We look after security in a few dozen office buildings, and the night rounds are getting hard to staff. I'd like a wheeled patrol robot that drives the lobbies and corridors by itself, about 120 a year. It should spot people in the dark and flash red and blue so they notice it. It also has to show a message, read a badge and let a visitor talk to our control room. We own and run these machines and pay for every repair. One technician must be able to change the battery on site in five minutes, with hand tools and the robot standing. Aim for 6,000 euros in parts and assembly, with no more than 40,000 in tooling.

It has to patrol for 8 hours at up to 1 m/s. We've planned charging around an average draw of 73 W and our usual 25.6 V supply. The docks are already on the walls: two spring contacts side by side, 60 mm apart and 175 mm above the floor, giving 29 V and 4 A. Keep it under 550 mm wide, 700 long, 1,100 high and 45 kg, because two people lift it into a van. It must turn round in an 800 mm passage, climb 5 degree ramps and cross 8 mm lift sills. Air is up to 35 °C and dusty.

It works among the public. It should notice people on any side, and never drive down a staircase. A touch of under 30 N low at the front must stop it. After someone hits the stop button it should halt within 0.4 m on a level floor, even if the power fails, and stay put on a ramp. Then one person must be able to wheel the dead robot away.

The designer's answer:

**What the floors ask of it**

I size everything at the 45 kg limit.
- Climbing 5 degrees takes 45 × 9.81 × sin 5° = 38 N. Accelerating at 1.5 m/s² takes 68 N, and rolling about 10 N: 116 N in all.
- Eight hours at 73 W is 584 Wh.
- The worst load on one drive wheel is half the robot, 220 N. I allow three times that, 660 N, for a knock at a sill.

**1. Drive wheels in the middle, casters at the corners**

With the drive axle 200 mm behind the middle, the front corner would sweep a circle of about 1,070 mm. On the middle line the sweep is 704 mm, which fits the 800 mm passage. Four bought 100 mm swivel casters carry the corners.

Rigid middle wheels would hang in the air at the foot of a ramp: between the casters the floor falls away by 96 mm × tan 5° = 8.4 mm. So each wheel sits on a swing arm with 13 mm of travel up and down, ended by rubber.

The arm's spring gives 2.0 N/mm × 27 mm = 54 N. At the wheel that is 54 × 155/105 = 80 N, and the drive's own weight brings the tyre to about 110 N. Both tyres together take 220 N, well below the robot's weight, so the casters stay loaded.

**2. Hub motors without a gearbox**

Each wheel needs 58 N × 0.07 m = 4.1 N m. A 150 W hub motor gives 5 N m rated and 9 peak, and runs at only 136 rpm at 1 m/s. A geared motor would add a wearing part and take room from the bay between the wheels.

Two 6002 bearings carry each hub. The axle stands 45 mm out from its arm. At its flats it sees 660 N × 45 mm / 272 mm³ = 109 MPa in bending. Clamping adds more, an estimated 420 MPa at the bore, so the axle is 42CrMo4 with a yield of 750 MPa.

**3. Stopping without current**

A spring-applied 3 N m brake on each wheel closes when its coil is dead. Together they give 2 × 3 / 0.07 = 86 N, or 1.9 m/s² at 45 kg. That stops the robot in 0.26 m, plus 0.04 m for switching. A red lever behind each tyre latches the brake open, so a dead robot can be pushed.

The stop button works through a safety relay that drops the motor contactor and the brakes. The computers stay on.

**4. Scanner in an open waist**

On the tower's top, the lidar would look over bags and chair seats. On the nose, the base would blind it to the rear. I put it on the centre line with its scan plane at 380 mm, between a base and a raised tower.

Four 20 mm aluminium posts carry the tower past it. Each post, and at the rear a cable trunk too, hides in a blade that points at the lidar and costs about 14 degrees of view. The covers carry no load.

Three ultrasonic sensors look ahead above the waist, and two more look out from its rear corners, into the shadows of the rear blades. Four drop sensors under the chassis's corners watch for stairs, front and rear.

**5. A bumper that trips from either corner**

The bumper, 492 mm wide, slides on two shoulder screws in slotted acetal guides, so a corner hit swings it instead of jamming it. Two springs hold it out with 2 × 6.4 = 13 N, and about 15 N at the 3 mm switching point. The switches add a little. The stroke is 10 mm, then rubber pads give 3 more.

**6. Battery through the front**

The pack is 25.6 V × 28 Ah = 717 Wh. Nine tenths of it lasts 645 / 73 = 8.8 hours. It slides forward off a blind-mate socket. The side shells stand 223 mm apart, and the pack is 202 mm across its ears. Two screws free the front panel and two free the pack.

**7. Tower for people**

Four slotted aluminium uprights form the frame, and the front two carry an 8 inch screen, badge reader and microphones. A visible and thermal camera sits in a pocket of the face above them. The face leans back 15 degrees, because the screen's middle is only about 740 mm up. The light bar tops out at 1,000 mm. A fan draws air through a filter mat that is changed from outside.

**8. Cables**

Power climbs one rear pillar and data the other, through grommets of 18 mm bore that pass the finished harness with its plugs on. A junction board shares both trunks out to the interface computer, screen, fan, light bar and ultrasonic sensors, with a socket for each. Screwed ties keep the leads below the chassis out of the casters' sweep.

**Making it at 120 a year**

- Chassis: 4 mm S235 steel, laser-cut and powder-coated. Middle and upper deck, trays and the screen's carrier: 5052 aluminium, laser-cut and bent where needed. No tooling.
- Swing arms and forks: milled 6061, with reamed bores.
- Axles, rims and hub covers: turned, then drilled and milled where needed.
- Large covers: 3 mm ABS, thermoformed and routed. Injection moulds for a 582 mm long base would not fit the tooling budget. Forming asks for draft: 1.2 degrees on the base, 3 on the tower.
- Front and rear base panels: ABS sheet, bent hot.
- Pillar covers: injection-moulded ABS. They are closed hollow sections, which one formed sheet can't give, and small enough for modest moulds.
- Wheel arches, camera pocket and brow: printed PA12.
- Bought: battery, motors, brakes, casters, computers, driver, sensors, screen.

**Assembly**

1. Build the hub drives on their arms, and fit forks, springs and arms to the chassis.
2. Add casters, drop sensors, bumper, battery tray and base electronics.
3. Fit the middle deck with its posts, then side shells, rear panel and nose guard.
4. Lower the waist covers over the posts and bond them. Bolt on the upper deck with its uprights, then the band that hides its edge.
5. Fit screen and harness, close the tower, add the light bar.
6. Fit the lidar from below, then the battery, then the front panel.

**Check against the brief**

- Width 492, length about 615, height 1,000 mm, against 550, 700 and 1,100: met.
- Mass: estimated at 36 kg, perhaps 41 with everything fitted. To be weighed.
- 8 hours at 73 W: 8.8 hours by calculation. The draw is to be tested. That is a new pack: with a tenth of its capacity lost it gives 0.9 × 645 / 73 = 7.95 hours, a miss. A larger pack, or the age at which packs are replaced, has to be settled before release.
- 1 m/s: takes 136 rpm, and the drive is specified for 137. With so little in hand, the motor's speed under load on a nearly empty pack still has to be worked out. 5 degree ramps: the torque is enough, 4.1 of 5 N m. Grip at the ramp's foot, where the springs relax, is to be tested.
- 8 mm sill: a caster needs a push of 0.65 times its load. To be tested, also in reverse.
- Turning in 800 mm: met, 704 mm.
- Stop within 0.4 m on the level: 0.30 m by calculation if the tyres grip, to be tested. Holding on 5 degrees: met by the brakes, 86 N against 38 N. Grip at the ramp's foot is to be tested.
- Wheeling it away dead: about 10 N with both levers down, to be tested.
- Touch under 30 N: about 15 N plus the switches, to be tested. The bumper covers only 120 to 135 mm above the floor, so a flat shoe passes under it: missed there. The robot needs a separate hinged skirt with its own switch, down to shoe height and clear of the swivelling casters, because a push so far below the rail's rods would jam them in their guides. Its lower edge has to be worked out against ramps and sills, and the front drop sensors and the front panel's screws behind it need a new place.
- People on any side: covered by the angles, to be tested on legs and soft coats. The lidar has four 14 degree shadows, and an ultrasonic sensor at each corner looks into one. At 0.5 m from the lidar, a shadow's far edge lies 198 mm to the side of its sensor and 108 mm beyond it. That is atan(198 / 108) - 38° = 23 degrees off the sensor's axis, and the beam reaches 30. With sensors at the front only, it would mostly be the robot's own movement that uncovers the rear two.
- Working among the public: missed at speed. The bumper can only absorb a creep of about 0.1 m/s. The range sensors must slow the robot first. One missed reading would drive 45 kg into someone's legs, so this needs a scanner and a speed check rated for protecting people; their fit in the waist and their price have to be worked out.
- Stairs: the sensors should see a drop 0.5 m ahead of the casters. To be tested.
- Dock: contacts at 60 and 175 mm, met. A full charge takes at least 28 / 4 = 7 hours.
- Battery change: four screws, robot standing. The five minutes are to be tested.
- 35 °C and dust: the filter serves only the tower, and the base has open slots at the rear. Dust in the base and the power board's heat are to be tested.
- Seeing in the dark, flashing, message, badge and talking: thermal camera, light bar, screen, reader, microphones and two speakers are fitted. Range and sound are to be tested.
- Cost and tooling: not costed, so neither the 6,000 nor the 40,000 euros is shown. The release needs a priced parts list with assembly hours, and quotes for the forming tools and pillar moulds. Formed covers, laser-cut plates and gearless drives are meant to keep both sums down.

Trade-offs I accept, except the last:
- Going down a 5 degree ramp at 45 kg and 1 m/s, the brakes alone need about 0.5 m. The ramps are marked in the robot's map, and the controller holds it to 0.8 m/s down them: 0.8² × 45 / (2 × (86 - 38)) = 0.30 m, plus 0.03 m for switching.
- The lidar and its stool are 144 mm tall, but the chassis is only 133 mm off the floor. The robot goes on blocks for that job.
- The waist covers are bonded together, so one broken pillar is a long repair. The buyer pays for every repair, so this stays open: either the pillars get a joint that comes apart, or the buyer must be asked to agree to the repair's price.

**Shoes and legs**

The model that follows doesn't yet have the changes for these two. Both hold up its release, because each guards people whom the robot could hit.

design.py (build123d, millimetres) builds the pieces and their assembly, and ends with product, the parts list, where each made piece names the folder of its shop programs. Part 1 of 4:

FILE: design.py
"""Indoor security patrol robot: two sprung hub drives, four casters, a lidar waist and a screen tower."""

from functools import cache
from math import asin, atan, cos, degrees, hypot, radians, sin, tan

from build123d import *


HEIGHT = 1000
WALL = 3  # all formed ABS covers
BOND = 0.2  # glue line
PITCH = {3: 0.5, 4: 0.7, 5: 0.8, 6: 1, 8: 1.25}
CLEAR = {3: 3.4, 4: 4.5, 5: 5.5, 6: 6.6, 8: 9, 12: 13}
CLINCH = {3: (4.2, 6.3, 1.5), 5: (6.4, 8.7, 2)}  # clinch nuts: shank, body, height
WASHER = {3: (7, 3.2, 0.5), 4: (9, 4.3, 0.8), 8: (16, 8.4, 1.6), 12: (24, 13, 2.5)}  # ISO 7089: outside, bore, thickness
M3_DEPTH, M5_DEPTH, M6_DEPTH, M8_DEPTH = 9, 15, 15, 20  # blind threads
LEAD_IN = 0.4
PANEL_HOLE = 22.3  # IEC 60947-5-1 mounting hole
SEAL_T, SEAL_GAP = 0.6, 0.5
GROMMET_HOLE, TRUNK_HOLE, GLAND_HOLE = 13, 21, 16.5  # a trunk's grommet passes the harness with its plugs on

# Chassis
CHASSIS_W, CHASSIS_D, CHASSIS_R, CHASSIS_T, CHASSIS_Z = 416, 546, 85, 4, 133
FLOOR = CHASSIS_Z + CHASSIS_T
WELL_X, WELL_D, LIDAR_WAY = 152, 120, (156, 80)
STANDOFF_X, STANDOFF_Y, STANDOFF_D, STANDOFF_L = 164, 150, 16, 119
MOTOR_GLAND, NOSE_GROMMET, TAIL_GROMMET = (100, 145), (-128, -142), (150, 112)
ARCH_W, ARCH_H, ARCH_T, ARCH_FOOT, ARCH_SCREWS = 56, 24, 2, 77, (17, 70)  # inside; 6 clear of the tread at full bump
ARCH_X = WELL_X + ARCH_W / 2

# Ties keep the leads under the chassis out of the casters' sweep, and the harness's slack above the grommets
TIE_EYE, TIE_BAND, TIE_REACH, TIE_RISE = (7, 2), (2.5, 1), 17, 5
LEAD_D, LOOM_D, BUNDLE_D = 2, 4.4, 5.5  # one lead, three under the nose, all in a grommet
NOSE_TIE, TAIL_TIE, LOOM_TIE = (124, -197), (128, 200), (55, -140)
TAIL_BUNDLE, LEAD_Z = (TAIL_GROMMET[0] - 4, TAIL_GROMMET[1] - 2), CHASSIS_Z - TIE_RISE

# Casters
CASTER_X, CASTER_Y, CASTER_TRAIL, CASTER_D, CASTER_W = 170, 195, 25, 100, 32
STEM_D, STEM_L = 12, 25

# Hub drive, about its own mid-plane with z outward
TRACK, WHEEL_D = 360, 140
RIM_D, RIM_BORE, RIM_STEP_D, RIM_W = 124, 110, 106, 42
STATOR_D, STACK, AIR_GAP = 98, 20, 0.5
BEARING_BORE, BEARING_D, BEARING_W, BEARING_Z = 15, 32, 9, 13  # 6002-2RS
BEARING_PRESS, AXLE_FIT, END_PLAY = 0.015, 0.01, 0.2  # N7 in the covers; the outboard bearing locates (k5), the inboard one floats (g6)
COVER_T, SPIGOT_H, SPIGOT_PLAY, COVER_BOSS_D, COVER_LIP_D, COVER_PCD, COVER_SCREWS = 3, 2, 0.04, 40, 24, 117, 6
AXLE_IN, AXLE_OUT, AXLE_FLATS, AXLE_BORE, AXLE_BORE_END = -75, 22, 13.5, 9, -4
SEAT_D, SEAT_PRESS, COLLAR_D, COLLAR_Z, COLLAR_W = 20, 0.05, 24, 9, 3
KEY_W, KEY_L, KEY_Z, KEYWAY_DEPTH = 5, 12, 1.5, 3  # DIN 6885 A
LEAD_HOLE_D, LEAD_HOLE_Z, MOTOR_LEAD_D = 7, -8.5, 7
BRAKE_D, BRAKE_W, BRAKE_SCREWS, BRAKE_DISC_D, BRAKE_DISC_T, BRAKE_DISC_Z = 72, 19, 60, 52, 4, 13
SQUARE, SQUARE_D, SQUARE_L, SQUARE_COLLAR = 30, 36, 7.5, 1  # drives the brake's disc
LEVER_Z, LEVER_T, LEVER_SEAT, LEVER_L, LEVER_GRIP, LEVER_RISE, LEVER_THROW = 12, 3, 66, 95, (10, 65), 10, 30  # the brake's hand release
COIL_RISE, HALL_R, HALL_T, HALL_AT, HALL_PITCH, ENCODER_AT = 4, (40, 48.5), 1.2, 130, 60, 150  # three slots apart, the Halls divide a pole pair in thirds

# Suspension
ARM_X, ARM_W, ARM_L, ARM_BOSS_R, ARM_NECK, ARM_END = 124, 22, 105, 12, 30, 202
PIVOT_Z, ARM_TOP, ARM_TAIL = 34, 55, 40  # a low pivot keeps the tyre's load steady under drive and braking
# The axle's clamp, at 5.5 kN a screw: 155 MPa in the cap, 105 in the arm, 420 at the tempered axle's bore; its flats stay shut to 23 N m
NOTCH_W, NOTCH_R, CLAMP_GAP, CAP_THREAD, CAP_SCREWS, CAP_T = 15.2, 4.4, 0.5, 5, 26, 10
SPRING_ARM, GUIDE_ARM, GUIDE_SLOT, GUIDE_SLOT_W, GUIDE_L = 155, 182, (177.5, 191.5), 9, 100
SPRING_D, SPRING_WIRE, SPRING_COILS, SPRING_FREE = 22, 2, 10, 86
BUFFER_D, BUFFER_BORE, BUFFER_L, REBOUND_D, REBOUND_L, WASHER_T = 22, 7.5, 34, 16, 6, WASHER[8][2]
PILOT_D, PILOT_BORE, PILOT_L = 17, 13, 6
PIN_D, PIN_PLAY, PIN_HEAD_D, PIN_HEAD_T, PIN_TIP, CLIP_D, CLIP_W = 10, 0.04, 14, 3, 4, 8, 1.05
BUSH_D, BUSH_PRESS, BUSH_L, BUSH_FLANGE_D, BUSH_FLANGE_T = 12, 0.09, 10, 18, 1.5
BUSH_BORE = 10.15  # closes by 0.1 when the bush is pressed in
FORK_W, FORK_D, FORK_WEB, FORK_SCREWS, FORK_GAP = 46, 26, 30, 30, ARM_W + 2 * BUSH_FLANGE_T + 0.2
DOWEL_D, DOWEL_L, DOWEL_SEAT, DOWEL_SLIP, DOWELS = 5, 12, 10, 5.03, [(-18, -8.5), (18, 8.5)]  # ISO 2338
FLAT_Z, FLAT_L = ARM_X - TRACK / 2, ARM_W + 0.2
CLIP_Z = FORK_W + 0.2
AXLE_Z = WHEEL_D / 2
AXLE_RISE, FORK_H = AXLE_Z - PIVOT_Z, CHASSIS_Z - PIVOT_Z
ARM_HEEL, BRAKE_Z = AXLE_RISE - AXLE_FLATS / 2 + CLAMP_GAP, FLAT_Z + ARM_W / 2
SPRING_L = FORK_H - ARM_TAIL

# Battery, which slides out forward
BATTERY, BATTERY_Y, BATTERY_PLAY = (166, 280, 105), -98, 0.5
EAR_X, EAR_Z, EAR_T, BATTERY_PLUG, BATTERY_PLUG_Z = 93, 17, 2, (50, 10, 16), 17
TRAY_T, TRAY_W, TRAY_FRONT, TRAY_TAB, TRAY_SCREW_Y = 3, 204, -245, (18, 31), -212
PAD, PAD_SQUEEZE, STRAP_T, STRAP_W, STRAP_SCREWS = (150, 40, 5), 1.5, 2, 50, (94, 13)
SOCKET, SOCKET_SCREWS, POLE_X, POLE_D, POLE_L = (70, 24, 50), 86, 15, 6, 8
BATTERY_Z, BATTERY_FRONT, BATTERY_BACK = FLOOR + TRAY_T, BATTERY_Y - BATTERY[1] / 2, BATTERY_Y + BATTERY[1] / 2
POLE_Z = BATTERY_PLUG_Z + BATTERY_PLUG[2] / 2
STRAP_H, SOCKET_Y = PAD[2] - PAD_SQUEEZE + BATTERY[2], BATTERY_BACK + BATTERY_PLAY + SOCKET[1] / 2

# Bumper
BUMPER_W, BUMPER_FRONT, BUMPER_END, BUMPER_R, BUMPER_Z, BUMPER_T, RUBBER_T = 492, -317, -180, 125, 120, 15, 6
BUMPER_IN_W, BUMPER_IN_R, STROKE = 444, 97, 10
BUMPER_PAD, BUMPER_PADS, PAD_GIVE = (12, 12, 6), 27, 3
BUMPER_BACK = -CHASSIS_D / 2 - STROKE - PAD_GIVE
ROD_X, ROD_Z, ROD_L, ROD_HEAD, ROD_THREAD = 75, 126, 50, 5.5, 14
SLIDE, SLIDE_SLOT, SLIDE_SCREWS = (40, 34, 16), (9.3, 8.1), (14, 10)
SLIDE_Y, SLIDE_Z = BUMPER_BACK + ROD_L - SLIDE[1] / 2, CHASSIS_Z - SLIDE[2]
RETURN_D, RETURN_WIRE, RETURN_COILS, RETURN_FREE, RETURN_POCKET = 12, 0.8, 9, 48, (13, 12)
RETURN_L = ROD_L - SLIDE[1] + RETURN_POCKET[1]
TRIP_BODY, TRIP_SCREWS, TRIP_TRAVEL, PLUNGER_OUT = (24, 30, 16), 16, 14, 17
TRIP_Y = BUMPER_BACK + ROD_L + ROD_HEAD + PLUNGER_OUT + TRIP_BODY[1] / 2
REST_AT, REST_TURN, REST_L, REST_H, REST_SCREWS, REST_GAP = (186, -135), 39, 76, 24, 20, 0.5

# Drop sensors, one at each corner, looking out and down past the casters
DROP_X, DROP_Y, DROP_SPLAY, DROP_TILT, DROP_BODY, DROP_SCREWS = 150, 246, 10, 30, (20, 21, 24), 30

# Nose guard
GUARD_W, GUARD_FRONT, GUARD_BACK, GUARD_T, GUARD_DROP, GUARD_LEAN, GUARD_SIDE, GUARD_LIP = 184, -271, -145, 1.5, 40, 30, 32, 25
GUARD_POSTS = [(x, y) for x in (-45, 45) for y in (-230, -160)]
LAMP_Y, LAMP_RISE, LAMP_D = -255, 16, 8
GUARD_Z = CHASSIS_Z - GUARD_DROP - GUARD_T

# White base
BASE_W, BASE_D, BASE_R, BASE_TOP, BASE_EDGE = 440, 582, 95, 259.5, 8
BASE_DRAFT = 1.2  # formed in a hollow tool
BASE_H = BASE_TOP - FLOOR
SEAM_X, SEAM = 111, 1
FLANGE_INSET, FLANGE_REACH, TAB_W, TAB_T = 13, 250, 24, 2.7  # the tabs lie on the tool's floor, where the sheet thins most
SIDE_NUTS, END_NUT, PANEL_NUT_X = (196, 110), (124, 260), 30
NOTCH_X, FOOT_NOTCH_W, FOOT_NOTCH_H = 88, 19, 11
KNOB_Y, KNOB_Z, KNOB_D, KNOB_L = -120, 213, 22, 23
CONTACT, CONTACT_PITCH, CONTACT_SCREWS, CONTACT_Z, CONTACT_SINK, DOCK_BLOCK = (40, 15, 3), 60, 24, 175, 2, (120, 30, 8)
CONTACT_CONE, CONTACT_R, CONTACT_PLAY = 6.8, 4, 0.2
SLEEVE_D, SLEEVE_HOLE, SLEEVE_L, LUG_T, LUG_REACH = 5, 5.2, DOCK_BLOCK[2] - CONTACT_SINK + WALL, 0.8, 14
BEACON_RISE, BEACON_D, BEACON_L = 28, 12, 12
STRIP, STRIP_GAP = 10, 1

# Electronics in the base
NAV, NAV_X, NAV_RISE, NAV_SCREWS = (90, 150, 50), 160, 30, (22, 85)
DRIVER, DRIVER_Y, DRIVER_SCREWS = (124, 97, 31), 175, (69, 8)
CONTACTOR_AT, CROSS_BAY, BAY_SCREWS = (-125, -25), (72, 92), 38
CHARGE_FUSE, CHARGE_FUSE_AT, CHARGE_FUSE_SCREWS, CHARGE_FUSE_POLES = (20, 34, 26), (10, 96), 22, 12
SHELF, SHELF_Y, SHELF_POSTS, SHELF_RISE, BOARD_RISE, BOARD_T = (270, 145, 2), 187, (125, 55), 45, 10, 1.6
BOARD, BOARD_X, BOARD_HOLES = (110, 120), 60, (50, 55)
BOARD_Z = FLOOR + SHELF_RISE + BOARD_RISE
POWER_PLUGS = {"battery": (32, -51), "relay": (6, -52), "coil": (-14, -52), "left brake": (-48, -28), "right brake": (-32, -52), "computer": (48, -36), "driver": (48, -18),
               "dock": (-20, 51), "tower": (28, 51), "link": (-48, 0)}
SUPPLY_PITCH = 5.5  # Mini-Fit Jr rows of the power board's battery plug, with plus toward -x
SUPPLY_LUG = (4, -14)  # where its red lead shares the contactor's live stud with the main switch's lead
CONTROL_PLUGS = {"link": (48, 0), "driver": (20, 52), "tower": (-18, 52), "strips": (-48, 0), "tail": (-48, 30), "nose": (-20, -52), "battery": (10, -52), "computer": (30, -52)}

# Waist
DECK_T = 4
MID_Z = FLOOR + STANDOFF_L
MID_TOP = MID_Z + DECK_T
RIM_Z, LEDGE_Z, RIM_EDGE, RIM_DRAFT = MID_TOP + STRIP + STRIP_GAP, 288, 5, 3
# Ribs carry the deck's rim over the light strips; their sizes run inward from the base's outline
RIB_T, RIB_NOSE, RIB_TAIL, RIB_SCREW, RIB_PILOT = 12, 5.5, 40, 28, (3.4, 14)
SIDE_RIB, END_RIB = (26, 23), (16, 12)  # where the top starts to rise with the deck, and its angle
RIB_PITCH, CORNER_RIB_INSET = 110, 6
HILL = [(287.5, 198, 284, 75), (301, 167, 223, 68), (313, 136, 163, 66), (324, 106, 114, 80), (341, 75, 76, 70), (361, 44, 44, 43)]  # z, half width, half depth, corner
HILL_WALL = [(3, 0), (3, 0), (3, 0), (3.2, 0), (3.2, 0.4), (3.2, 0.6)]  # down and inward: the formed sheet thins toward the foot
LIDAR_D, LIDAR_Z, LIDAR_SPLIT, LIDAR_TOP, LIDAR_SCREWS, LIDAR_GAP = 76, 340, 362, 398, 40, 1.5
STOOL_W, STOOL_D, STOOL_T, STOOL_FOOT, STOOL_SCREWS = 106, 64, 2, 75, (65, 20)
STOOL_Z, STOOL_WINDOW = MID_Z - STOOL_T, (STOOL_W + 6, LIDAR_D + 8)
POST_X, POST_Y, POST_D = 164, 197, 20
DUCT_X, DUCT_Y = 151, 178
BEAM_W, BEAM_D, BEAM_R, BEAM_Z, BEAM_TOP, BEAM_EDGE, BEAM_DRAFT = 366, 480, 35, 471, 506, 5, 3
BEAM_PLAY = 3  # round upper deck and ceiling; the formed ring strays by 1.2 a side
BEAM_MOUTH, BEAM_SCREWS, BEAM_TAB = (294, 370, 12), (140, 90), 24
PORT_Z, PORT_D, PORT_HOLE, PORT_TURN = 487.5, 19, 16, 38
UPPER_Z = BEAM_Z + WALL
UPPER_TOP = UPPER_Z + DECK_T
POST_L = UPPER_Z - MID_TOP
VAULT = [(BEAM_Z, 173, 230, 25), (415, 124, 74, 35)]  # z, half width, half depth, corner
VAULT_EDGE, BOSS_Z, BOSS_R0, BOSS_R1, HANGERS, HANGER_SEAT = 9, 406, 53, 67, (19, 42), (9, 0.5)
# Front right pillar: z, outer x, front y, corner radius, then the blade's inner, front and side corners
PILLAR = [(280, 199, -277, 45, (114, -141), (173, -273), (199, -176)), (BEAM_Z, BEAM_W / 2, -BEAM_D / 2, BEAM_R, (119, -146), (162, -237), (BEAM_W / 2, -177))]
PILLAR_WALL, PILLAR_NOSE, PILLAR_EDGE, HILL_BOND = 2.5, 8, 4, 0.3
BLEND_AT, BLEND_FALL, BLEND_R, BLEND_SWEEP, BLEND_SINK = (160, -200, 310), (13.5, 5.5), 26, 39, 0.3  # the foot's blend starts on a plane that falls with the deck, outward and forward
# Pegs that carry a pillar's wall on into deck and ceiling: the blade's front (0) or side (1) face, distance from its inner corner, z
FOOT_PEGS, HEAD_PEGS = [(0, 85, 297), (1, 30, 309)], [(0, 74, 465), (1, 27, 448)]
PEG_D, PEG_L, PEG_HOLE, PEG_INSET, PEG_DRAFT = 5.6, 5, 6, 3.6, 2

# Tower
TOWER_Z, KNEE_Z, TOWER_TOP, PARTING_Y = BEAM_TOP + SEAM / 2, 545, 933, 60
TOWER_HALF, TOWER_FRONT, TOWER_BACK = 161, -200, 190  # at the knee
SIDE_LEAN, FRONT_LEAN, BACK_LEAN = 7, 15, 12
SIDE_DRAFT, TOP_DRAFT, PACK_DRAFT = 3, 3, 3  # formed over raised tools
SIDE_FLARE, END_FLARE, CORNER_LOW, CORNER_HIGH, TOP_EDGE = 8, 12, 22, 13, 8
PACK_HALF, PACK_TOP, PACK_BACK, PACK_EDGE, PACK_CORNER, CHEEK_Z = 139, 868, 196, 6, 14, 738
VENT_Z, VENT_PITCH, VENT_ROWS, VENT_W, VENT_SPANS = 531, 10, 4, 4, [(-123, -52), (-48, 48), (52, 123)]
CORNER_VENT, HEM_NOTCH_X, HEM_NOTCH_W = (127, 146), (-92, 0, 92), 18
LAP, LAP_R, SEAM_Z, SEAM_L, SEAM_SCREWS, SEAM_SCREW_Y, ROOF_STRIP_L, SILL_PLAY = (18, 22), 30, 731, 356, (40, 160), 12, 200, 0.3
FILTER, FILTER_FRAME_T, FILTER_COVER_T, FILTER_PRESS = 60, 2, 1.4, 0.06
MAT_T, MAT_SQUEEZE, MAT_GRIP = 4, 1, 0.1
SPEAKER_Y, SPEAKER_Z, SPEAKER_D, SPEAKER_HOLE = 15, 826, 44, 36
HATCH, HATCH_Z, HATCH_MOUTH, HATCH_SCREWS, FAN_RISE, FAN_SCREWS, STOP_Z = (216, 200), 685, (176, 170), (99, 80), 45, 50, 826
STAYS, RESET_X, ANTENNA_X = (98, 565, 803), 48, 95

# Fascia, along the leaning front from the knee
FASCIA_V0, FASCIA_V1, FASCIA_LOW, FASCIA_HIGH, FASCIA_R0, FASCIA_R1 = 60, 407, 126, 94, 40, 14
FASCIA_H, CROWN_R, FASCIA_EDGE, FASCIA_DRAFT = 16, 1800, 7, 5
SCREEN_V, SCREEN, SCREEN_LIT, SCREEN_FACE, SCREEN_GAP, VESA = 199.5, (188, 122), (170, 102), 10, 1.2, 75
READER_V, READER, MIC_V, MIC = 113.5, (56, 22), 288, (94, 7)
POCKET_V, POCKET_W, POCKET_Z, POCKET_BACK, POCKET_WALL = (318, FASCIA_V1 + 4), 77, 855.5, -100, 2  # open through the fascia's top
HOOD_OUT, HOOD_R = 5, 17
CAMERA, CAMERA_Z, LENS_X, LENS_D, CAMERA_SCREWS = (72, 36, 37), 903.5, (-7, 22), 15, (25, 872)
WINDOW_V, WINDOW_LAND, WINDOW_DEPTH, NOTCH_V = (92, 303), 9, 14, (311, 400)
FACE_NUTS = [(x, v) for x in (-53, 53) for v in (77, 335)]
BROW_BACK, BROW_Z, PLINTH, PLINTH_BACK, PLINTH_COLLAR = -14, 921, (152, 3, 12), 8, 15

# Tower frame
PROFILE, UPRIGHT_X, UPRIGHT_Y, UPRIGHT_L, PROFILE_BORE = 20, 70, (-15, 79), 439, 4.2
T_SLOT = [(3.1, 10), (3.1, 8.2), (5.5, 8.2), (5.5, 6.6), (2.8, 3.9)]  # half of a 6 mm slot, series 20
CROWN_Z, CROWN_T = UPPER_TOP + UPRIGHT_L, 4
CARRIER_T, CARRIER_W, CARRIER_V, CARRIER_SCREWS = 2, -13, (66, 346), (700, 820)
BACKPLANE, BACKPLANE_Z, BACKPLANE_SCREWS = (220, 262, 4), 684, 90
HEAD_PC, HEAD_PC_Z, HEAD_PC_SCREWS = (84, 100, 30), 710, (30, 57)
JUNCTION, JUNCTION_Z, JUNCTION_HOLES = (110, 54), 600, (50, 22)
JUNCTION_PLUGS = {"power": (-33, -12), "right sonar": (-15, -12), "middle sonar": (0, -12), "left sonar": (15, -12), "data": (34, -12), "computer": (-38, 12), "screen": (-24, 12), "fan": (0, 12), "light bar": (12, 12),
                  "right rear sonar": (-12, 12), "left rear sonar": (24, 12)}
BACKPLANE_Y = UPRIGHT_Y[1] + PROFILE / 2

# Light bar
BAR_Y, BAR_LOW, BAR_HIGH, BAR_R, BAR_EDGE, LENS_T, BAND_W = -45, (232, 72), (207, 60), 18, 7, 2, 10
LEG_X, LEG_Y, LEG_L, LEG_HOLE = 81, 14, 35, 10
BRACKET, BRACKET_T, BAR_TRAY_T, BAR_BOLT_X, BAR_DUCT_D = (176, 54, 9), 1.5, 2, (16, 73), 8
LED_BOARD, LED_HOLES, LED_RISE = (190, 40), (60, 14), 12
BRACKET_Z = CROWN_Z + CROWN_T + LEG_L
BAR_Z = BRACKET_Z + BRACKET_T + BAR_TRAY_T
BAR_LEAN = (BAR_LOW[1] - BAR_HIGH[1]) / 2 / (HEIGHT - BAR_Z)
LIP_W, LIP_H, LENS_PLAY, LENS_SCREWS, LENS_SCREW_Z = 184, 16, 0.1, (25, 80), 9

UP = (Align.CENTER, Align.CENTER, Align.MIN)


def slope(angle):
    return tan(radians(angle))


def four(x, y, cx=0, cy=0):
    return [(cx + i * x, cy + j * y) for i in (-1, 1) for j in (-1, 1)]


def two(x, y=0):
    return [(-x, y), (x, y)]


def ring(d, count):
    return [(d / 2 * cos(radians(360 * k / count)), d / 2 * sin(radians(360 * k / count))) for k in range(count)]


def spot(frame, *at):
    return tuple((frame * Pos(*at)).position)


FACE = Plane((0, TOWER_FRONT, KNEE_Z), x_dir=(1, 0, 0), z_dir=(0, -cos(radians(FRONT_LEAN)), sin(radians(FRONT_LEAN))))
BACK = Plane((0, PACK_BACK, 0), x_dir=(-1, 0, 0), z_dir=(0, 1, 0))
KNOB = Plane((BASE_W / 2 - (BASE_TOP - KNOB_Z) * slope(BASE_DRAFT), -KNOB_Y, KNOB_Z - FLOOR), x_dir=(0, 1, 0), z_dir=(1, 0, -slope(BASE_DRAFT)))
PANEL = Plane((0, -BASE_D / 2 + (BASE_TOP - CONTACT_Z) * slope(BASE_DRAFT), CONTACT_Z - FLOOR), x_dir=(1, 0, 0), z_dir=(0, -1, -slope(BASE_DRAFT)))
LAMP = Plane((GUARD_W / 2 + LAMP_RISE * slope(GUARD_LEAN), LAMP_Y, LAMP_RISE), x_dir=(0, 1, 0), z_dir=(1, 0, -slope(GUARD_LEAN)))
SPEAKERS = [Plane((side * (TOWER_HALF - (SPEAKER_Z - KNEE_Z) * slope(SIDE_LEAN) - (PARTING_Y - SPEAKER_Y) * slope(SIDE_DRAFT)), SPEAKER_Y, SPEAKER_Z), z_dir=(side, -slope(SIDE_DRAFT), slope(SIDE_LEAN))) for side in (-1, 1)]
PORT_R = BEAM_R - (PORT_Z - BEAM_Z) * slope(BEAM_DRAFT)
PORTS = [Plane((side * (BEAM_W / 2 - BEAM_R) + PORT_R * sin(a), BEAM_R - BEAM_D / 2 - PORT_R * cos(a), PORT_Z - BEAM_Z), z_dir=(sin(a), -cos(a), slope(BEAM_DRAFT))) for side in (-1, 0, 1) for a in [radians(side * PORT_TURN)]]
PORTS += [Plane(Rot(0, 0, 180) * PORTS[k].location) for k in (0, 2)]  # rear right and rear left, into the lidar's shadows
BAR_BACK = Plane((0, BAR_LOW[1] / 2 - LENS_SCREW_Z * BAR_LEAN, LENS_SCREW_Z), x_dir=(1, 0, 0), z_dir=(0, 1, BAR_LEAN))
LENS_HOLES = [(side * x, 0) for side in (1, -1) for x in LENS_SCREWS]
SHELL_NUTS = [(x, side * y) for x, y in (SIDE_NUTS, END_NUT) for side in (-1, 1)]
PANEL_NUTS = two(PANEL_NUT_X, -END_NUT[1])
CASTERS = four(CASTER_X, CASTER_Y)
FORK_HOLES = [(side * ARM_X + x, -ARM_L) for side in (-1, 1) for x, _ in two(FORK_SCREWS / 2)]
DOWEL_HOLES = [(side * ARM_X + x, y - ARM_L) for side in (1, -1) for x, y in DOWELS]
SLIDE_HOLES = [p for x, y in two(ROD_X, SLIDE_Y) for p in four(*SLIDE_SCREWS, x, y)]
TRIP_HOLES = [(side * ROD_X + x, TRIP_Y) for side in (-1, 1) for x, _ in two(TRIP_SCREWS / 2)]
RESTS = [Plane((side * REST_AT[0], REST_AT[1], CHASSIS_Z), x_dir=(side * sin(a), -cos(a), 0), z_dir=(-cos(a), -side * sin(a), 0)).location for side in (1, -1) for a in [radians(REST_TURN)]]
REST_HOLES = [spot(rest, x, 0, 0)[:2] for rest in RESTS for x in (0, REST_SCREWS)]
DROPS = [Pos(i * DROP_X, j * DROP_Y, CHASSIS_Z) * Rot(0, 0, 90 - 90 * j - i * j * DROP_SPLAY) for j in (-1, 1) for i in (-1, 1)]
DROP_HOLES = [spot(sensor, *at, 0)[:2] for sensor in DROPS for at in two(DROP_SCREWS / 2)]
LEAD_TIES = [Plane((side * x, y, CHASSIS_Z), x_dir=(-side, 0, 0), z_dir=(0, 0, -1)).location for x, y in (NOSE_TIE, TAIL_TIE) for side in (-1, 1)]
LOOM_TIES = [Plane((*at, CHASSIS_Z), x_dir=(0, 1, 0), z_dir=(0, 0, -1)).location for at in two(*LOOM_TIE)]
BUNDLE_TIES = [Pos(*at, FLOOR) * Rot(0, 0, turn) for at, turn in zip((NOSE_GROMMET, *two(*TAIL_BUNDLE)), (-90, 0, 180))]
TIE_SEATS = [tie * Pos(TIE_REACH, 0, TIE_EYE[1]) for tie in LEAD_TIES + LOOM_TIES + BUNDLE_TIES]
TIE_HOLES = [spot(seat, 0, 0, 0)[:2] for seat in TIE_SEATS]
STRAP_HOLES, TRAY_HOLES = four(*STRAP_SCREWS, 0, BATTERY_Y), two(STRAP_SCREWS[0], TRAY_SCREW_Y)
NAV_POSTS = four(*NAV_SCREWS, NAV_X)
BAY_HOLES = [(CONTACTOR_AT[0], CONTACTOR_AT[1] + run) for run, _ in two(BAY_SCREWS)] + [(x + run, y) for x, y in two(*CROSS_BAY) for run, _ in two(BAY_SCREWS)]
CASE_HOLES = four(*DRIVER_SCREWS, 0, DRIVER_Y) + BAY_HOLES + two(SOCKET_SCREWS / 2, SOCKET_Y) + [(CHARGE_FUSE_AT[0], CHARGE_FUSE_AT[1] + run) for run, _ in two(CHARGE_FUSE_SCREWS)]
ARCH_HOLES = [p for x, _ in two(ARCH_X) for p in four(*ARCH_SCREWS, x)]
SIDE_RIBS = [Rot(0, 0, turn) * Pos(-BASE_W / 2, k * RIB_PITCH, MID_TOP) for turn in (0, 180) for k in (-1.5, -0.5, 0.5, 1.5)]
END_RIBS = [Rot(0, 0, turn) * Pos(-BASE_D / 2, k * RIB_PITCH, MID_TOP) for turn in (90, 270) for k in (-1, 0, 1)]
END_RIBS += [Pos(*at, MID_TOP) * Rot(0, 0, turn) * Pos(CORNER_RIB_INSET - BASE_R, 0) for at, turn in zip(four(BASE_W / 2 - BASE_R, BASE_D / 2 - BASE_R), (45, -45, 135, -135))]
RIB_HOLES = [spot(rib, RIB_SCREW, 0, 0)[:2] for rib in SIDE_RIBS + END_RIBS]
BAR_BOLTS = [p for x in BAR_BOLT_X for p in two(x)]
BOARD_POSTS = [p for side in (-1, 1) for p in four(*BOARD_HOLES, side * BOARD_X)]
CONTACT_HOLES = [(side * CONTACT_PITCH / 2 + x, 0) for side in (-1, 1) for x, _ in two(CONTACT_SCREWS / 2)]
UPRIGHTS = [(x, y) for x in (-UPRIGHT_X, UPRIGHT_X) for y in UPRIGHT_Y]
LEGS = four(LEG_X, LEG_Y, 0, BAR_Y)
STAY_HOLES = [(x, z) for x in (-STAYS[0], STAYS[0]) for z in STAYS[1:]]
FACE_HOLES = four(VESA / 2, VESA / 2, 0, SCREEN_V) + two(READER[0] / 2, READER_V) + two(MIC[0] / 2 - 7, MIC_V)
SEAM_HALF = TOWER_HALF - (SEAM_Z - KNEE_Z) * slope(SIDE_LEAN) - WALL / cos(radians(SIDE_LEAN))
SEAMS = [Plane((side * SEAM_HALF, PARTING_Y, SEAM_Z), x_dir=inward.cross(Vector(-slope(SIDE_LEAN), 0, side)), z_dir=inward).location
         for side in (1, -1) for inward in [Vector(-side, slope(SIDE_DRAFT), -slope(SIDE_LEAN))]]
SEAM_LEG = Rot(0, -2 * SIDE_DRAFT, 0)
SEAM_SEATS = [seam * SEAM_LEG * Pos(SEAM_SCREW_Y, side * run) for seam, side in zip(SEAMS, (1, -1)) for run in (*SEAM_SCREWS, -SEAM_SCREWS[1])]


def holes(points, d, plane=Plane.XY, depth=None):
    """Plain holes in the part being built: through, or to a depth on both sides of the plane."""
    with Locations(*[plane.location * Pos(*p) for p in points]):
        Hole(d / 2, depth)


def tapped(points, d, depth, plane=Plane.XY):
    """Blind threads, drilled three pitches deeper."""
    holes(points, d, plane, depth)
    holes(points, round(d - PITCH[d], 1), plane, depth + 3 * PITCH[d])


def block(size, at=(0, 0, 0), r=0, mode=Mode.ADD):
    """A block that stands on a point, with round upright corners."""
    with BuildSketch(Plane(origin=at)) as plan:
        RectangleRounded(size[0], size[1], r) if r else Rectangle(size[0], size[1])
    extrude(plan.sketch, size[2], mode=mode)


def disc(d, z0, z1, at=(0, 0), mode=Mode.ADD):
    with Locations((*at, z0)):
        Cylinder(d / 2, z1 - z0, align=UP, mode=mode)


def turned(profile):
    """Revolves a half section of (radius, z) about z."""
    with BuildSketch(Plane.XZ) as half:
        Polygon(*profile, align=None)
    revolve(half.sketch, Axis.Z)


def near(shapes, *points):
    return [min(shapes, key=lambda s: (s.center() - Vector(p)).length) for p in points]


def bent(points, t, r):
    """Section of a bent sheet: its face to the right of the way runs through the corners, and r is the inside radius."""
    ways = [(Vector(b) - Vector(a)).normalized() for a, b in zip(points, points[1:])]
    lefts = [Vector(-w.Y, w.X) for w in ways]
    pairs = list(zip(lefts[:1] + lefts, lefts + lefts[-1:]))
    other = [Vector(p) + (a + b) * (t / (1 + a.dot(b))) for p, (a, b) in zip(points, pairs)]
    face = Face(Wire.make_polygon([*map(Vector, points), *other[::-1]]))
    for k in range(1, len(points) - 1):
        radii = (r + t, r) if ways[k - 1].cross(ways[k]).Z > 0 else (r, r + t)
        for corner, radius in zip((points[k], other[k]), radii):
            face = face.fillet_2d(radius, near(face.vertices(), corner))
    return face


def rounded(z, half_w, half_d, r):
    with BuildSketch(Plane.XY.offset(z)) as plan:
        RectangleRounded(2 * half_w, 2 * half_d, r)
    return plan.sketch.face()


@cache
def pan(w, d, r, h, draft, edge, wall=0, past=0):
    """A drafted body on z = 0 with a round top edge, less a wall, and drawn on past its open side."""
    low, high = wall - past * slope(draft), wall + (h - wall) * slope(draft)
    foot = rounded(-past, w / 2 - low, d / 2 - low, r - low)
    with BuildPart() as body:
        extrude(foot, h - wall + past, taper=draft)
        fillet(body.edges().group_by(Axis.Z)[-1], edge - wall)
    return body.part


# ---------------------------------------------------------------- chassis and suspension


def make_chassis():
    with BuildPart() as p:
        with BuildSketch() as plan:
            RectangleRounded(CHASSIS_W, CHASSIS_D, CHASSIS_R)
            RectangleRounded(*LIDAR_WAY, 4, mode=Mode.SUBTRACT)
            with Locations(*two(WELL_X + 50)):
                RectangleRounded(100, WELL_D, 6, mode=Mode.SUBTRACT)
            fillet(plan.vertices().filter_by(lambda v: abs(abs(v.Y) - WELL_D / 2) < 0.1 and abs(v.X) > CHASSIS_W / 2 - 1), 4)
        extrude(amount=CHASSIS_T)
        holes(CASTERS, CLEAR[STEM_D])
        holes(FORK_HOLES + four(STANDOFF_X, STANDOFF_Y), CLEAR[6])
        holes(DOWEL_HOLES, DOWEL_SLIP)
        holes(REST_HOLES, CLEAR[5])
        holes(four(*SIDE_NUTS) + four(*END_NUT) + four(PANEL_NUT_X, END_NUT[1]), CLEAR[4])
        holes(two(*MOTOR_GLAND), GLAND_HOLE)
        holes([NOSE_GROMMET, *two(*TAIL_GROMMET)], TRUNK_HOLE)
        holes(two(ARM_X, GUIDE_ARM - ARM_L), 6)
        holes(STRAP_HOLES + TRAY_HOLES, 5)
        holes(SLIDE_HOLES + GUARD_POSTS + CASE_HOLES + ARCH_HOLES + NAV_POSTS + four(*SHELF_POSTS, 0, SHELF_Y), 4)
        holes(TRIP_HOLES + DROP_HOLES + TIE_HOLES, 3)
    return p.part


def make_wheel_arch():
    """Shuts a wheel's well off from the bay; the side shell's flange slides in under its outer wall."""
    r = (WELL_D**2 / 4 + ARCH_H**2) / (2 * ARCH_H)
    flange = BASE_W / 2 - FLANGE_INSET - ARCH_X - SEAM
    with BuildPart() as p:
        with Locations(Plane.YZ), Locations((0, ARCH_H - r)):
            Cylinder(r + ARCH_T, ARCH_W + 2 * ARCH_T)
        split(bisect_by=Plane.XY)
        block((ARCH_W + 2 * ARCH_T, 2 * ARCH_FOOT, ARCH_T), r=4)
        with Locations(Plane.YZ), Locations((0, ARCH_H - r)):
            Cylinder(r, ARCH_W, mode=Mode.SUBTRACT)
        block((10, 2 * ARCH_FOOT, WALL + SEAM / 2), (flange + 5, 0, 0), mode=Mode.SUBTRACT)
        holes(four(*ARCH_SCREWS), CLEAR[4])
    return p.part


def pillar_rod(d, length, thread, depth):
    """A round spacer, tapped at both ends."""
    with BuildPart() as p:
        disc(d, 0, length)
        chamfer(p.edges().filter_by(GeomType.CIRCLE), 0.5)
        for z in (0, length):
            tapped([(0, 0, z)], thread, depth)
    return p.part


def make_standoff():
    return pillar_rod(STANDOFF_D, STANDOFF_L, 6, M6_DEPTH)


def make_pivot_fork():
    with BuildPart() as p:
        with BuildSketch(Plane.XZ):
            with Locations((0, (FORK_H - ARM_BOSS_R) / 2)):
                RectangleRounded(FORK_W, FORK_H + ARM_BOSS_R, 1)
            with Locations((0, -FORK_WEB)):
                RectangleRounded(FORK_GAP, 2 * FORK_H, 7, mode=Mode.SUBTRACT)
        extrude(amount=FORK_D / 2, both=True)
        holes([(0, 0)], PIN_D, Plane.YZ)
        chamfer(p.edges().filter_by(GeomType.CIRCLE).filter_by(lambda e: abs(e.radius - PIN_D / 2) < 0.01 and abs(e.center().X) > FORK_W / 2 - 1), LEAD_IN)
        tapped(two(FORK_SCREWS / 2), 6, M6_DEPTH, Plane.XY.offset(FORK_H))
        holes(DOWELS, DOWEL_D, Plane.XY.offset(FORK_H), DOWEL_SEAT)
        with Locations(*[(x, y, FORK_H - DOWEL_SEAT) for x, y in DOWELS]):
            Cone(DOWEL_D / 2, 0, 0.3 * DOWEL_D, rotation=(180, 0, 0), align=UP, mode=Mode.SUBTRACT)
    return p.part


def guide_slot():
    """The guide bolt stays clear of it over the whole swing, so that only rubber ends the travel."""
    with BuildSketch() as plan, Locations((0, sum(GUIDE_SLOT) / 2)):
        SlotCenterToCenter(GUIDE_SLOT[1] - GUIDE_SLOT[0], GUIDE_SLOT_W, rotation=90)
    return plan.sketch


def make_swing_arm():
    y, z = ARM_BOSS_R * sin(radians(ARM_NECK)), ARM_BOSS_R * cos(radians(ARM_NECK))
    slot = guide_slot()
    with BuildPart() as p:
        with BuildSketch(Plane.YZ) as side:
            corners = [(y, -z), (y + (ARM_HEEL + z) / slope(ARM_NECK), ARM_HEEL), (ARM_END, ARM_HEEL), (ARM_END, ARM_TAIL), (SPRING_ARM - SPRING_D / 2 - 3, ARM_TAIL),
                       (ARM_L + CAP_SCREWS / 2 + 6, ARM_TOP), ((ARM_TOP - z) / slope(ARM_NECK) - y, ARM_TOP), (-y, z)]
            Polygon(*corners, align=None)
            Circle(ARM_BOSS_R)
            fillet(near(side.vertices(), corners[1], *corners[4:7]), 5)
            fillet(near(side.vertices(), *corners[2:4]), 2)
            with Locations((ARM_L, AXLE_RISE - AXLE_FLATS / 2)):
                RectangleRounded(NOTCH_W, 2 * AXLE_FLATS, NOTCH_R, mode=Mode.SUBTRACT)
            Circle(BUSH_D / 2, mode=Mode.SUBTRACT)
        extrude(amount=ARM_W / 2, both=True)
        chamfer(p.edges().filter_by(GeomType.CIRCLE).filter_by(lambda e: abs(e.radius - BUSH_D / 2) < 0.01 and abs(e.arc_center.Y) < 0.01), LEAD_IN)
        holes([(0, ARM_L + run) for run, _ in two(CAP_SCREWS / 2)], CAP_THREAD)
        holes([(ARM_L + run, AXLE_RISE) for run, _ in two(BRAKE_SCREWS / 2)], CLEAR[4], Plane.YZ)
        extrude(slot, ARM_TOP, mode=Mode.SUBTRACT)
    return p.part


def make_dowel():
    with BuildPart() as p:
        disc(DOWEL_D, 0, DOWEL_L)
        chamfer(p.edges().filter_by(GeomType.CIRCLE), 0.5)
    return p.part


def make_axle_cap():
    with BuildPart() as p:
        block((ARM_W, CAP_SCREWS + 18, CAP_T), r=3)
        holes([(0, y) for y, _ in two(CAP_SCREWS / 2)], CLEAR[CAP_THREAD])
    return p.part


def pin_profile():
    r, groove, end = (PIN_D - PIN_PLAY) / 2, CLIP_Z, FORK_W + PIN_TIP
    return [(0, -PIN_HEAD_T), (PIN_HEAD_D / 2 - 0.5, -PIN_HEAD_T), (PIN_HEAD_D / 2, 0.5 - PIN_HEAD_T), (PIN_HEAD_D / 2, 0), (r, 0), (r, groove),
            (CLIP_D / 2, groove), (CLIP_D / 2, groove + CLIP_W), (r, groove + CLIP_W), (r, end - 0.8), (r - 0.8, end), (0, end)]


def make_pivot_pin():
    with BuildPart() as p:
        turned(pin_profile())
    return p.part


def bush_profile():
    r = (BUSH_D + BUSH_PRESS) / 2
    return [(BUSH_BORE / 2, -BUSH_FLANGE_T), (BUSH_FLANGE_D / 2, -BUSH_FLANGE_T), (BUSH_FLANGE_D / 2, 0), (r, 0), (r, BUSH_L - 0.4), (r - 0.4, BUSH_L), (BUSH_BORE / 2, BUSH_L)]


def make_pivot_bush():
    with BuildPart() as p:
        turned(bush_profile())
    return p.part


def tube(d, bore, length):
    with BuildPart() as p:
        disc(d, 0, length)
        holes([(0, 0)], bore)
    return p.part


def make_wheel_spring():
    return tube(SPRING_D, SPRING_D - 2 * SPRING_WIRE, SPRING_L)


def make_buffer():
    return tube(BUFFER_D, BUFFER_BORE, BUFFER_L)


def make_spring_pilot():
    return tube(PILOT_D, PILOT_BORE, PILOT_L)


def make_rebound_pad():
    return tube(REBOUND_D, BUFFER_BORE, REBOUND_L)


# ---------------------------------------------------------------- hub drive


def axle_profile():
    free, tight = (BEARING_BORE - AXLE_FIT) / 2, (BEARING_BORE + AXLE_FIT) / 2
    seat, collar, shoulder = (SEAT_D + SEAT_PRESS) / 2, COLLAR_D / 2, END_PLAY - BEARING_Z
    return [(0, AXLE_IN), (free - 0.7, AXLE_IN), (free, AXLE_IN + 0.7), (free, shoulder), (seat - 0.5, shoulder), (seat, shoulder + 0.5), (seat, COLLAR_Z), (collar, COLLAR_Z),
            (collar, COLLAR_Z + COLLAR_W), (seat, COLLAR_Z + COLLAR_W), (seat, BEARING_Z), (tight, BEARING_Z), (tight, AXLE_OUT - 0.7), (tight - 0.7, AXLE_OUT), (0, AXLE_OUT)]


def make_axle():
    with BuildPart() as p:
        turned(axle_profile())
        holes([(0, 0, AXLE_IN)], AXLE_BORE, depth=AXLE_BORE_END - AXLE_IN)
        for side in (-1, 1):
            block((4, BEARING_BORE, FLAT_L), (side * (AXLE_FLATS / 2 + 2), 0, FLAT_Z - FLAT_L / 2), mode=Mode.SUBTRACT)
        with BuildSketch(Plane.YZ.offset(SEAT_D / 2 - KEYWAY_DEPTH)), Locations((0, KEY_Z)):
            SlotOverall(KEY_L, KEY_W, rotation=90)
        extrude(amount=KEY_W, mode=Mode.SUBTRACT)
        holes([(0, LEAD_HOLE_Z)], LEAD_HOLE_D, Plane.YZ.offset(-SEAT_D / 2), SEAT_D / 2)
    return p.part


def rim_profile():
    r, bore, step, end = RIM_D / 2, RIM_BORE / 2, RIM_STEP_D / 2, RIM_W / 2
    return [(bore + 0.5, -end), (r - 0.5, -end), (r, 0.5 - end), (r, end - 0.5), (r - 0.5, end), (bore + 0.5, end), (bore, end - 0.5), (bore, end - SPIGOT_H - 1),
            (step, end - SPIGOT_H - 1), (step, STACK / 2), (bore, STACK / 2), (bore, 0.5 - end)]


def make_rim():
    with BuildPart() as p:
        turned(rim_profile())
        for z in (-RIM_W / 2, RIM_W / 2):
            tapped(ring(COVER_PCD, COVER_SCREWS), 3, M3_DEPTH, Plane.XY.offset(z))
    return p.part


def cover_profile():
    """z = 0 bears on the rim, and the bearing boss points to +z."""
    r, spigot, seat, top = RIM_D / 2, (RIM_BORE - SPIGOT_PLAY) / 2, (BEARING_D - BEARING_PRESS) / 2, RIM_W / 2 - BEARING_Z
    return [(COVER_LIP_D / 2, -COVER_T), (r - 0.5, -COVER_T), (r, 0.5 - COVER_T), (r, 0), (spigot, 0), (spigot, SPIGOT_H - 0.5), (spigot - 0.5, SPIGOT_H), (COVER_BOSS_D / 2, SPIGOT_H),
            (COVER_BOSS_D / 2, top - 0.5), (COVER_BOSS_D / 2 - 0.5, top), (seat + 0.5, top), (seat, top - 0.5), (seat, top - BEARING_W), (COVER_LIP_D / 2, top - BEARING_W)]


def make_hub_cover():
    with BuildPart() as p:
        turned(cover_profile())
        holes(ring(COVER_PCD, COVER_SCREWS), CLEAR[3])
    return p.part


def brake_square():
    with BuildSketch() as plan:
        Rectangle(SQUARE, SQUARE)
        Circle(SQUARE_D / 2, mode=Mode.INTERSECT)
    return plan.sketch


def make_brake_cover():
    """The inboard cover, with a square boss for the brake's disc."""
    square, neck = brake_square(), -COVER_T - SQUARE_COLLAR
    with BuildPart() as p:
        turned(cover_profile())
        disc(SQUARE_D, neck, -COVER_T)
        extrude(Plane.XY.offset(neck) * square, -SQUARE_L)
        chamfer(p.faces().sort_by(Axis.Z)[0].edges(), LEAD_IN)
        holes([(0, 0)], COVER_LIP_D)
        holes(ring(COVER_PCD, COVER_SCREWS), CLEAR[3])
    return p.part


def make_brake():
    """Magnet, springs, armature and counter plate; z = 0 bears on the arm, and the axle centres it."""
    with BuildPart() as p:
        disc(BRAKE_D, 0, BRAKE_W)
        chamfer(p.edges().filter_by(GeomType.CIRCLE), 0.5)
        disc(BRAKE_DISC_D + 2, BRAKE_DISC_Z - 0.1, BRAKE_DISC_Z + BRAKE_DISC_T + 0.1, mode=Mode.SUBTRACT)
        disc(SQUARE_D + 4, BRAKE_DISC_Z - 2, BRAKE_W, mode=Mode.SUBTRACT)
        with BuildSketch(Plane.XY.offset(LEVER_Z - 0.1)):
            Circle(BRAKE_D)
            Circle(LEVER_SEAT / 2 - 0.1, mode=Mode.SUBTRACT)
        extrude(amount=LEVER_T + 0.2, mode=Mode.SUBTRACT)
        holes([(0, 0)], BEARING_BORE + 0.05)
        holes(two(BRAKE_SCREWS / 2), 4, depth=10)
    return p.part


def make_brake_lever():
    """Pressed down, its cam ring lifts the armature without current and latches; the grip reaches out behind the tyre."""
    grip_d, grip_l = LEVER_GRIP
    with BuildPart() as p:
        with BuildSketch():
            Circle(BRAKE_D / 2 + 3)
            SlotCenterPoint((LEVER_L / 2, 0), (LEVER_L, 0), grip_d + 2)
            Circle(LEVER_SEAT / 2, mode=Mode.SUBTRACT)
        extrude(amount=LEVER_T)
        disc(grip_d, 0, grip_l, (LEVER_L, 0))
        fillet(p.edges().sort_by(Axis.Z)[-1], 3)
    return p.part


def make_brake_disc():
    with BuildPart() as p:
        disc(BRAKE_DISC_D, 0, BRAKE_DISC_T)
        block((SQUARE + 0.1, SQUARE + 0.1, BRAKE_DISC_T), r=2, mode=Mode.SUBTRACT)
    return p.part

def make_stator():
    """18 wound teeth on a spoked carrier."""
    with BuildPart() as p:
        with BuildSketch():
            Circle(STATOR_D / 2)
            Circle(STATOR_D / 2 - 2.5, mode=Mode.SUBTRACT)
            with PolarLocations(STATOR_D / 2, 18, start_angle=10):
                Rectangle(8, 2.5, mode=Mode.SUBTRACT)
            Circle(34)
            Circle(29, mode=Mode.SUBTRACT)
        extrude(amount=STACK / 2, both=True)
        with PolarLocations(40, 18):
            Box(13.5, 9.5, STACK + 2 * COIL_RISE)
        with PolarLocations(22, 6, start_angle=30):
            Box(16, 6, 6)
        disc(32, -4.5, COLLAR_Z)
        holes([(0, 0)], SEAT_D)
        block((2 * (KEY_W - KEYWAY_DEPTH) + 0.4, KEY_W, STACK), (SEAT_D / 2, 0, -STACK / 2), mode=Mode.SUBTRACT)
    return p.part


def make_magnet_ring():
    """20 magnets in a steel ring."""
    with BuildPart() as p:
        with BuildSketch():
            Circle((RIM_BORE - 0.04) / 2)
            Circle(STATOR_D / 2 + AIR_GAP, mode=Mode.SUBTRACT)
            with PolarLocations(STATOR_D / 2 + AIR_GAP, 20):
                Rectangle(5, 2, mode=Mode.SUBTRACT)
        extrude(amount=STACK)
    return p.part


def make_key():
    with BuildPart() as p:
        with BuildSketch(Plane.YZ):
            SlotOverall(KEY_L, KEY_W, rotation=90)
        extrude(amount=KEY_W)
    return p.part


def make_encoder_head():
    with BuildPart() as p:
        block((6, 10, 8), (0, 0, -8))
        block((18, 10, 1.2), (0, 0, -9.2), 1)
    return p.part


def make_hall_board():
    """z = 0 lies on the coils' heads; its three sensors reach into the mouths of the slots."""
    inner, outer = HALL_R
    with BuildPart() as p:
        with BuildSketch(Plane.XZ.rotated((0, 0, -HALL_PITCH - 5))):
            Polygon((inner, 0), (inner, -HALL_T), (outer, -HALL_T), (outer, 0), align=None)
        revolve(axis=Axis.Z, revolution_arc=2 * HALL_PITCH + 10)
        with PolarLocations(outer - 1, 3, -HALL_PITCH, 3 * HALL_PITCH):
            Box(1.5, 2.3, 2 * COIL_RISE, align=UP)
    return p.part


def make_lead_bush():
    with BuildPart() as p:
        disc(AXLE_BORE + 3, -1.5, 0)
        disc(AXLE_BORE + 0.4, 0, 10)
        holes([(0, 0)], MOTOR_LEAD_D + 0.2)
    return p.part


def make_tyre():
    with BuildPart() as p:
        disc(WHEEL_D, -RIM_W / 2, RIM_W / 2)
        fillet(p.edges().filter_by(GeomType.CIRCLE), 5)
        holes([(0, 0)], RIM_D + 0.04)
    return p.part


# ---------------------------------------------------------------- casters


def make_caster_plate():
    """The swivel's upper race, with its stem."""
    with BuildPart() as p:
        disc(50, -11, 0)
        disc(STEM_D, -22, STEM_L)
        chamfer(p.edges().sort_by(Axis.Z)[-1], 1)
        hexagon(6, STEM_L - 6, STEM_L, Mode.SUBTRACT)
    return p.part


def make_caster_fork():
    axle = (CASTER_TRAIL, CASTER_D / 2 - CHASSIS_Z)
    with BuildPart() as p:
        with BuildSketch(Plane.YZ) as side:
            Polygon((-24, -20), (-20, -42), (axle[0] - 8, axle[1] - 11), (axle[0] + 13, axle[1] - 11), (axle[0] + 9, -45), (24, -20), align=None)
            fillet(side.vertices().filter_by(lambda v: v.Y < -30), 9)
        extrude(amount=CASTER_W / 2 + 4, both=True)
        block((CASTER_W + 2, 120, 90), (0, 0, -115), mode=Mode.SUBTRACT)
        disc(50, -25, -11.1)
        holes([(0, 0)], 12.1, depth=22.1)
        with Locations(Plane.YZ), Locations(axle):
            Cylinder(4, CASTER_W + 8)
            Cylinder(6.5, CASTER_W + 12)
            Cylinder(6.6, CASTER_W + 2, mode=Mode.SUBTRACT)
            Cylinder(4, CASTER_W + 4)
    return p.part


def make_caster_wheel():
    with BuildPart() as p:
        disc(CASTER_D, -CASTER_W / 2, CASTER_W / 2)
        fillet(p.edges().filter_by(GeomType.CIRCLE), 8)
        for z in (-CASTER_W / 2, CASTER_W / 2 - 6):
            disc(72, z, z + 6, mode=Mode.SUBTRACT)
        disc(26, -CASTER_W / 2 - 0.8, CASTER_W / 2 + 0.8)
        holes([(0, 0)], 8.1)
    return p.part


# ---------------------------------------------------------------- battery


def make_battery_tray():
    """The pack slides in on it, between two tabs that its ears are screwed to."""
    face, (tab_w, tab_h), back = BATTERY_FRONT + EAR_T, TRAY_TAB, LIDAR_WAY[1] / 2
    root = face + 3 * TRAY_T
    tab = bent([(face, tab_h), (face, 0), (root, 0)], TRAY_T, TRAY_T)
    with BuildPart() as p:
        with BuildSketch() as plan:
            x = TRAY_W / 2 - tab_w - TRAY_T
            half = [(x, TRAY_FRONT), (x, root), (TRAY_W / 2, root), (TRAY_W / 2, back), (LIDAR_WAY[0] / 2, back), (LIDAR_WAY[0] / 2, -back)]
            Polygon(*half, *[(-x, y) for x, y in half[::-1]], align=None)
            fillet(plan.vertices().filter_by(lambda v: abs(v.Y - root) > 0.1), 4)
        extrude(amount=TRAY_T)
        for x, _ in two(EAR_X):
            extrude(Plane.YZ.offset(x) * tab, tab_w / 2, both=True)
        holes(STRAP_HOLES + TRAY_HOLES, CLEAR[5])
        holes(GUARD_POSTS, 6)
        holes(two(EAR_X, TRAY_T + EAR_Z), CLINCH[5][0], Plane.XZ.offset(-face), 2 * TRAY_T)
    return p.part


def make_battery_pad():
    with BuildPart() as p:
        block(PAD, r=5)
    return p.part


def make_battery_strap():
    x = BATTERY[0] / 2 + BATTERY_PLAY
    section = bent([(-TRAY_W / 2, 0), (-x, 0), (-x, STRAP_H), (x, STRAP_H), (x, 0), (TRAY_W / 2, 0)], STRAP_T, STRAP_T)
    with BuildPart() as p:
        extrude(Plane.XZ * section, STRAP_W / 2, both=True)
        holes(four(*STRAP_SCREWS), CLEAR[5])
    return p.part


def make_battery():
    """Grip and ears in front; power, charge and data contacts shrouded in one plug behind."""
    w, d, h = BATTERY
    with BuildPart() as p:
        block(BATTERY)
        chamfer(p.edges().filter_by(Axis.X).group_by(Axis.Y)[-1] + p.edges().filter_by(Axis.Z).group_by(Axis.Y)[-1], 3)
        block((2 * EAR_X + 16, EAR_T, 20), (0, (EAR_T - d) / 2, EAR_Z - 10))
        block((116, 64, 14), (0, -d / 2, h - 40), 10)
        block((96, 22, 14), (0, -d / 2 - 11, h - 40), mode=Mode.SUBTRACT)
        block(BATTERY_PLUG, (0, (d + BATTERY_PLUG[1]) / 2, BATTERY_PLUG_Z))
        chamfer(p.faces().sort_by(Axis.Y)[-1].edges(), 2)
        holes(two(EAR_X, EAR_Z), CLEAR[5], Plane.XZ)
        holes(two(POLE_X, POLE_Z), POLE_D, Plane.XZ.offset(-d / 2 - BATTERY_PLUG[1]), POLE_L)
    return p.part


def make_battery_socket():
    w, d, h = BATTERY_PLUG
    unit = case(SOCKET, two(SOCKET_SCREWS / 2))
    with BuildPart() as p:
        add(unit)
        block((w + 1, d + 1, h + 1), (0, (d - SOCKET[1]) / 2, TRAY_T + BATTERY_PLUG_Z - 0.5), mode=Mode.SUBTRACT)
    return p.part


def make_socket_pin():
    with BuildPart() as p:
        disc(POLE_D, 0, POLE_L)
        chamfer(p.edges().sort_by(Axis.Z)[-1], 1)
    return p.part


# ---------------------------------------------------------------- bumper and nose


def bumper_plan(inset):
    """The bumper's outer line, drawn in."""
    with BuildSketch() as plan:
        with Locations((0, BUMPER_FRONT + 300)):
            RectangleRounded(BUMPER_W - 2 * inset, 600 - 2 * inset, BUMPER_R - inset)
    return plan.sketch


def make_bumper_rail():
    outer = bumper_plan(RUBBER_T)
    with BuildPart() as p:
        with BuildSketch() as plan:
            add(outer)
            with Locations((0, BUMPER_BACK + 400)):
                RectangleRounded(BUMPER_IN_W, 800, BUMPER_IN_R, mode=Mode.SUBTRACT)
            split(bisect_by=Plane.XZ.offset(-BUMPER_END))
            fillet(plan.vertices().group_by(Axis.Y)[-1], 2)
        extrude(amount=BUMPER_T)
        tapped(two(ROD_X, ROD_Z - BUMPER_Z), 6, ROD_THREAD, Plane.XZ.offset(-BUMPER_BACK))
    return p.part


def make_bumper_rubber():
    outer, inner = bumper_plan(0), bumper_plan(RUBBER_T)
    with BuildPart() as p:
        extrude(outer, BUMPER_T)
        fillet(p.edges().filter_by(Plane.XY), 4)
        extrude(inner, BUMPER_T, mode=Mode.SUBTRACT)
        split(bisect_by=Plane.XZ.offset(-BUMPER_END))
    return p.part


def spring_pocket():
    """Seen from the front; the chassis closes it above."""
    with BuildSketch() as plan, Locations((0, ROD_Z - SLIDE_Z + SLIDE[2] / 2)):
        SlotCenterToCenter(SLIDE[2], RETURN_POCKET[0], rotation=90)
    return plan.sketch


def make_bumper_guide():
    """The rod runs in a slot, so that the rail can swing when it is hit at one corner."""
    pocket = spring_pocket()
    with BuildPart() as p:
        with BuildSketch(Plane.XZ):
            with Locations((0, SLIDE[2] / 2)):
                RectangleRounded(SLIDE[0], SLIDE[2], 1)
            with Locations((0, ROD_Z - SLIDE_Z)):
                SlotOverall(*SLIDE_SLOT, mode=Mode.SUBTRACT)
        extrude(amount=SLIDE[1] / 2, both=True)
        extrude(Plane.XZ.offset(SLIDE[1] / 2) * pocket, -RETURN_POCKET[1], mode=Mode.SUBTRACT)
        holes(four(*SLIDE_SCREWS), CLEAR[4])
    return p.part


def make_bumper_pad():
    with BuildPart() as p:
        block(BUMPER_PAD, r=1)
    return p.part


def make_bumper_rest():
    """Reaches out under a wing of the rail and takes a foot's weight off the rods; y = 0 bears on the chassis."""
    root, top = REST_SCREWS + 8, BUMPER_Z - REST_GAP - CHASSIS_Z
    with BuildPart() as p:
        with BuildSketch() as side:
            corners = [(-8, 0), (-8, -REST_H), (REST_L, -REST_H), (REST_L, top), (root, top), (root, 0)]
            Polygon(*corners, align=None)
            fillet(near(side.vertices(), *corners[1:5]), 3)
        extrude(amount=BUMPER_T / 2, both=True)
        tapped([(0, 0), (REST_SCREWS, 0)], 5, M5_DEPTH, Plane.XZ)
    return p.part


def make_bumper_spring():
    return tube(RETURN_D, RETURN_D - 2 * RETURN_WIRE, RETURN_L)


def make_bumper_switch():
    with BuildPart() as p:
        block(TRIP_BODY, (0, 0, CHASSIS_Z - ROD_Z - TRIP_BODY[2]), 2)
        holes([(0, 0)], 5.1, Plane.XZ.offset(TRIP_BODY[1] / 2), TRIP_TRAVEL + 4)
        holes(two(TRIP_SCREWS / 2), CLEAR[3])
    return p.part


def make_switch_plunger():
    with BuildPart() as p:
        disc(5, 0, PLUNGER_OUT + 3)
        disc(9, 0, 2)
    return p.part
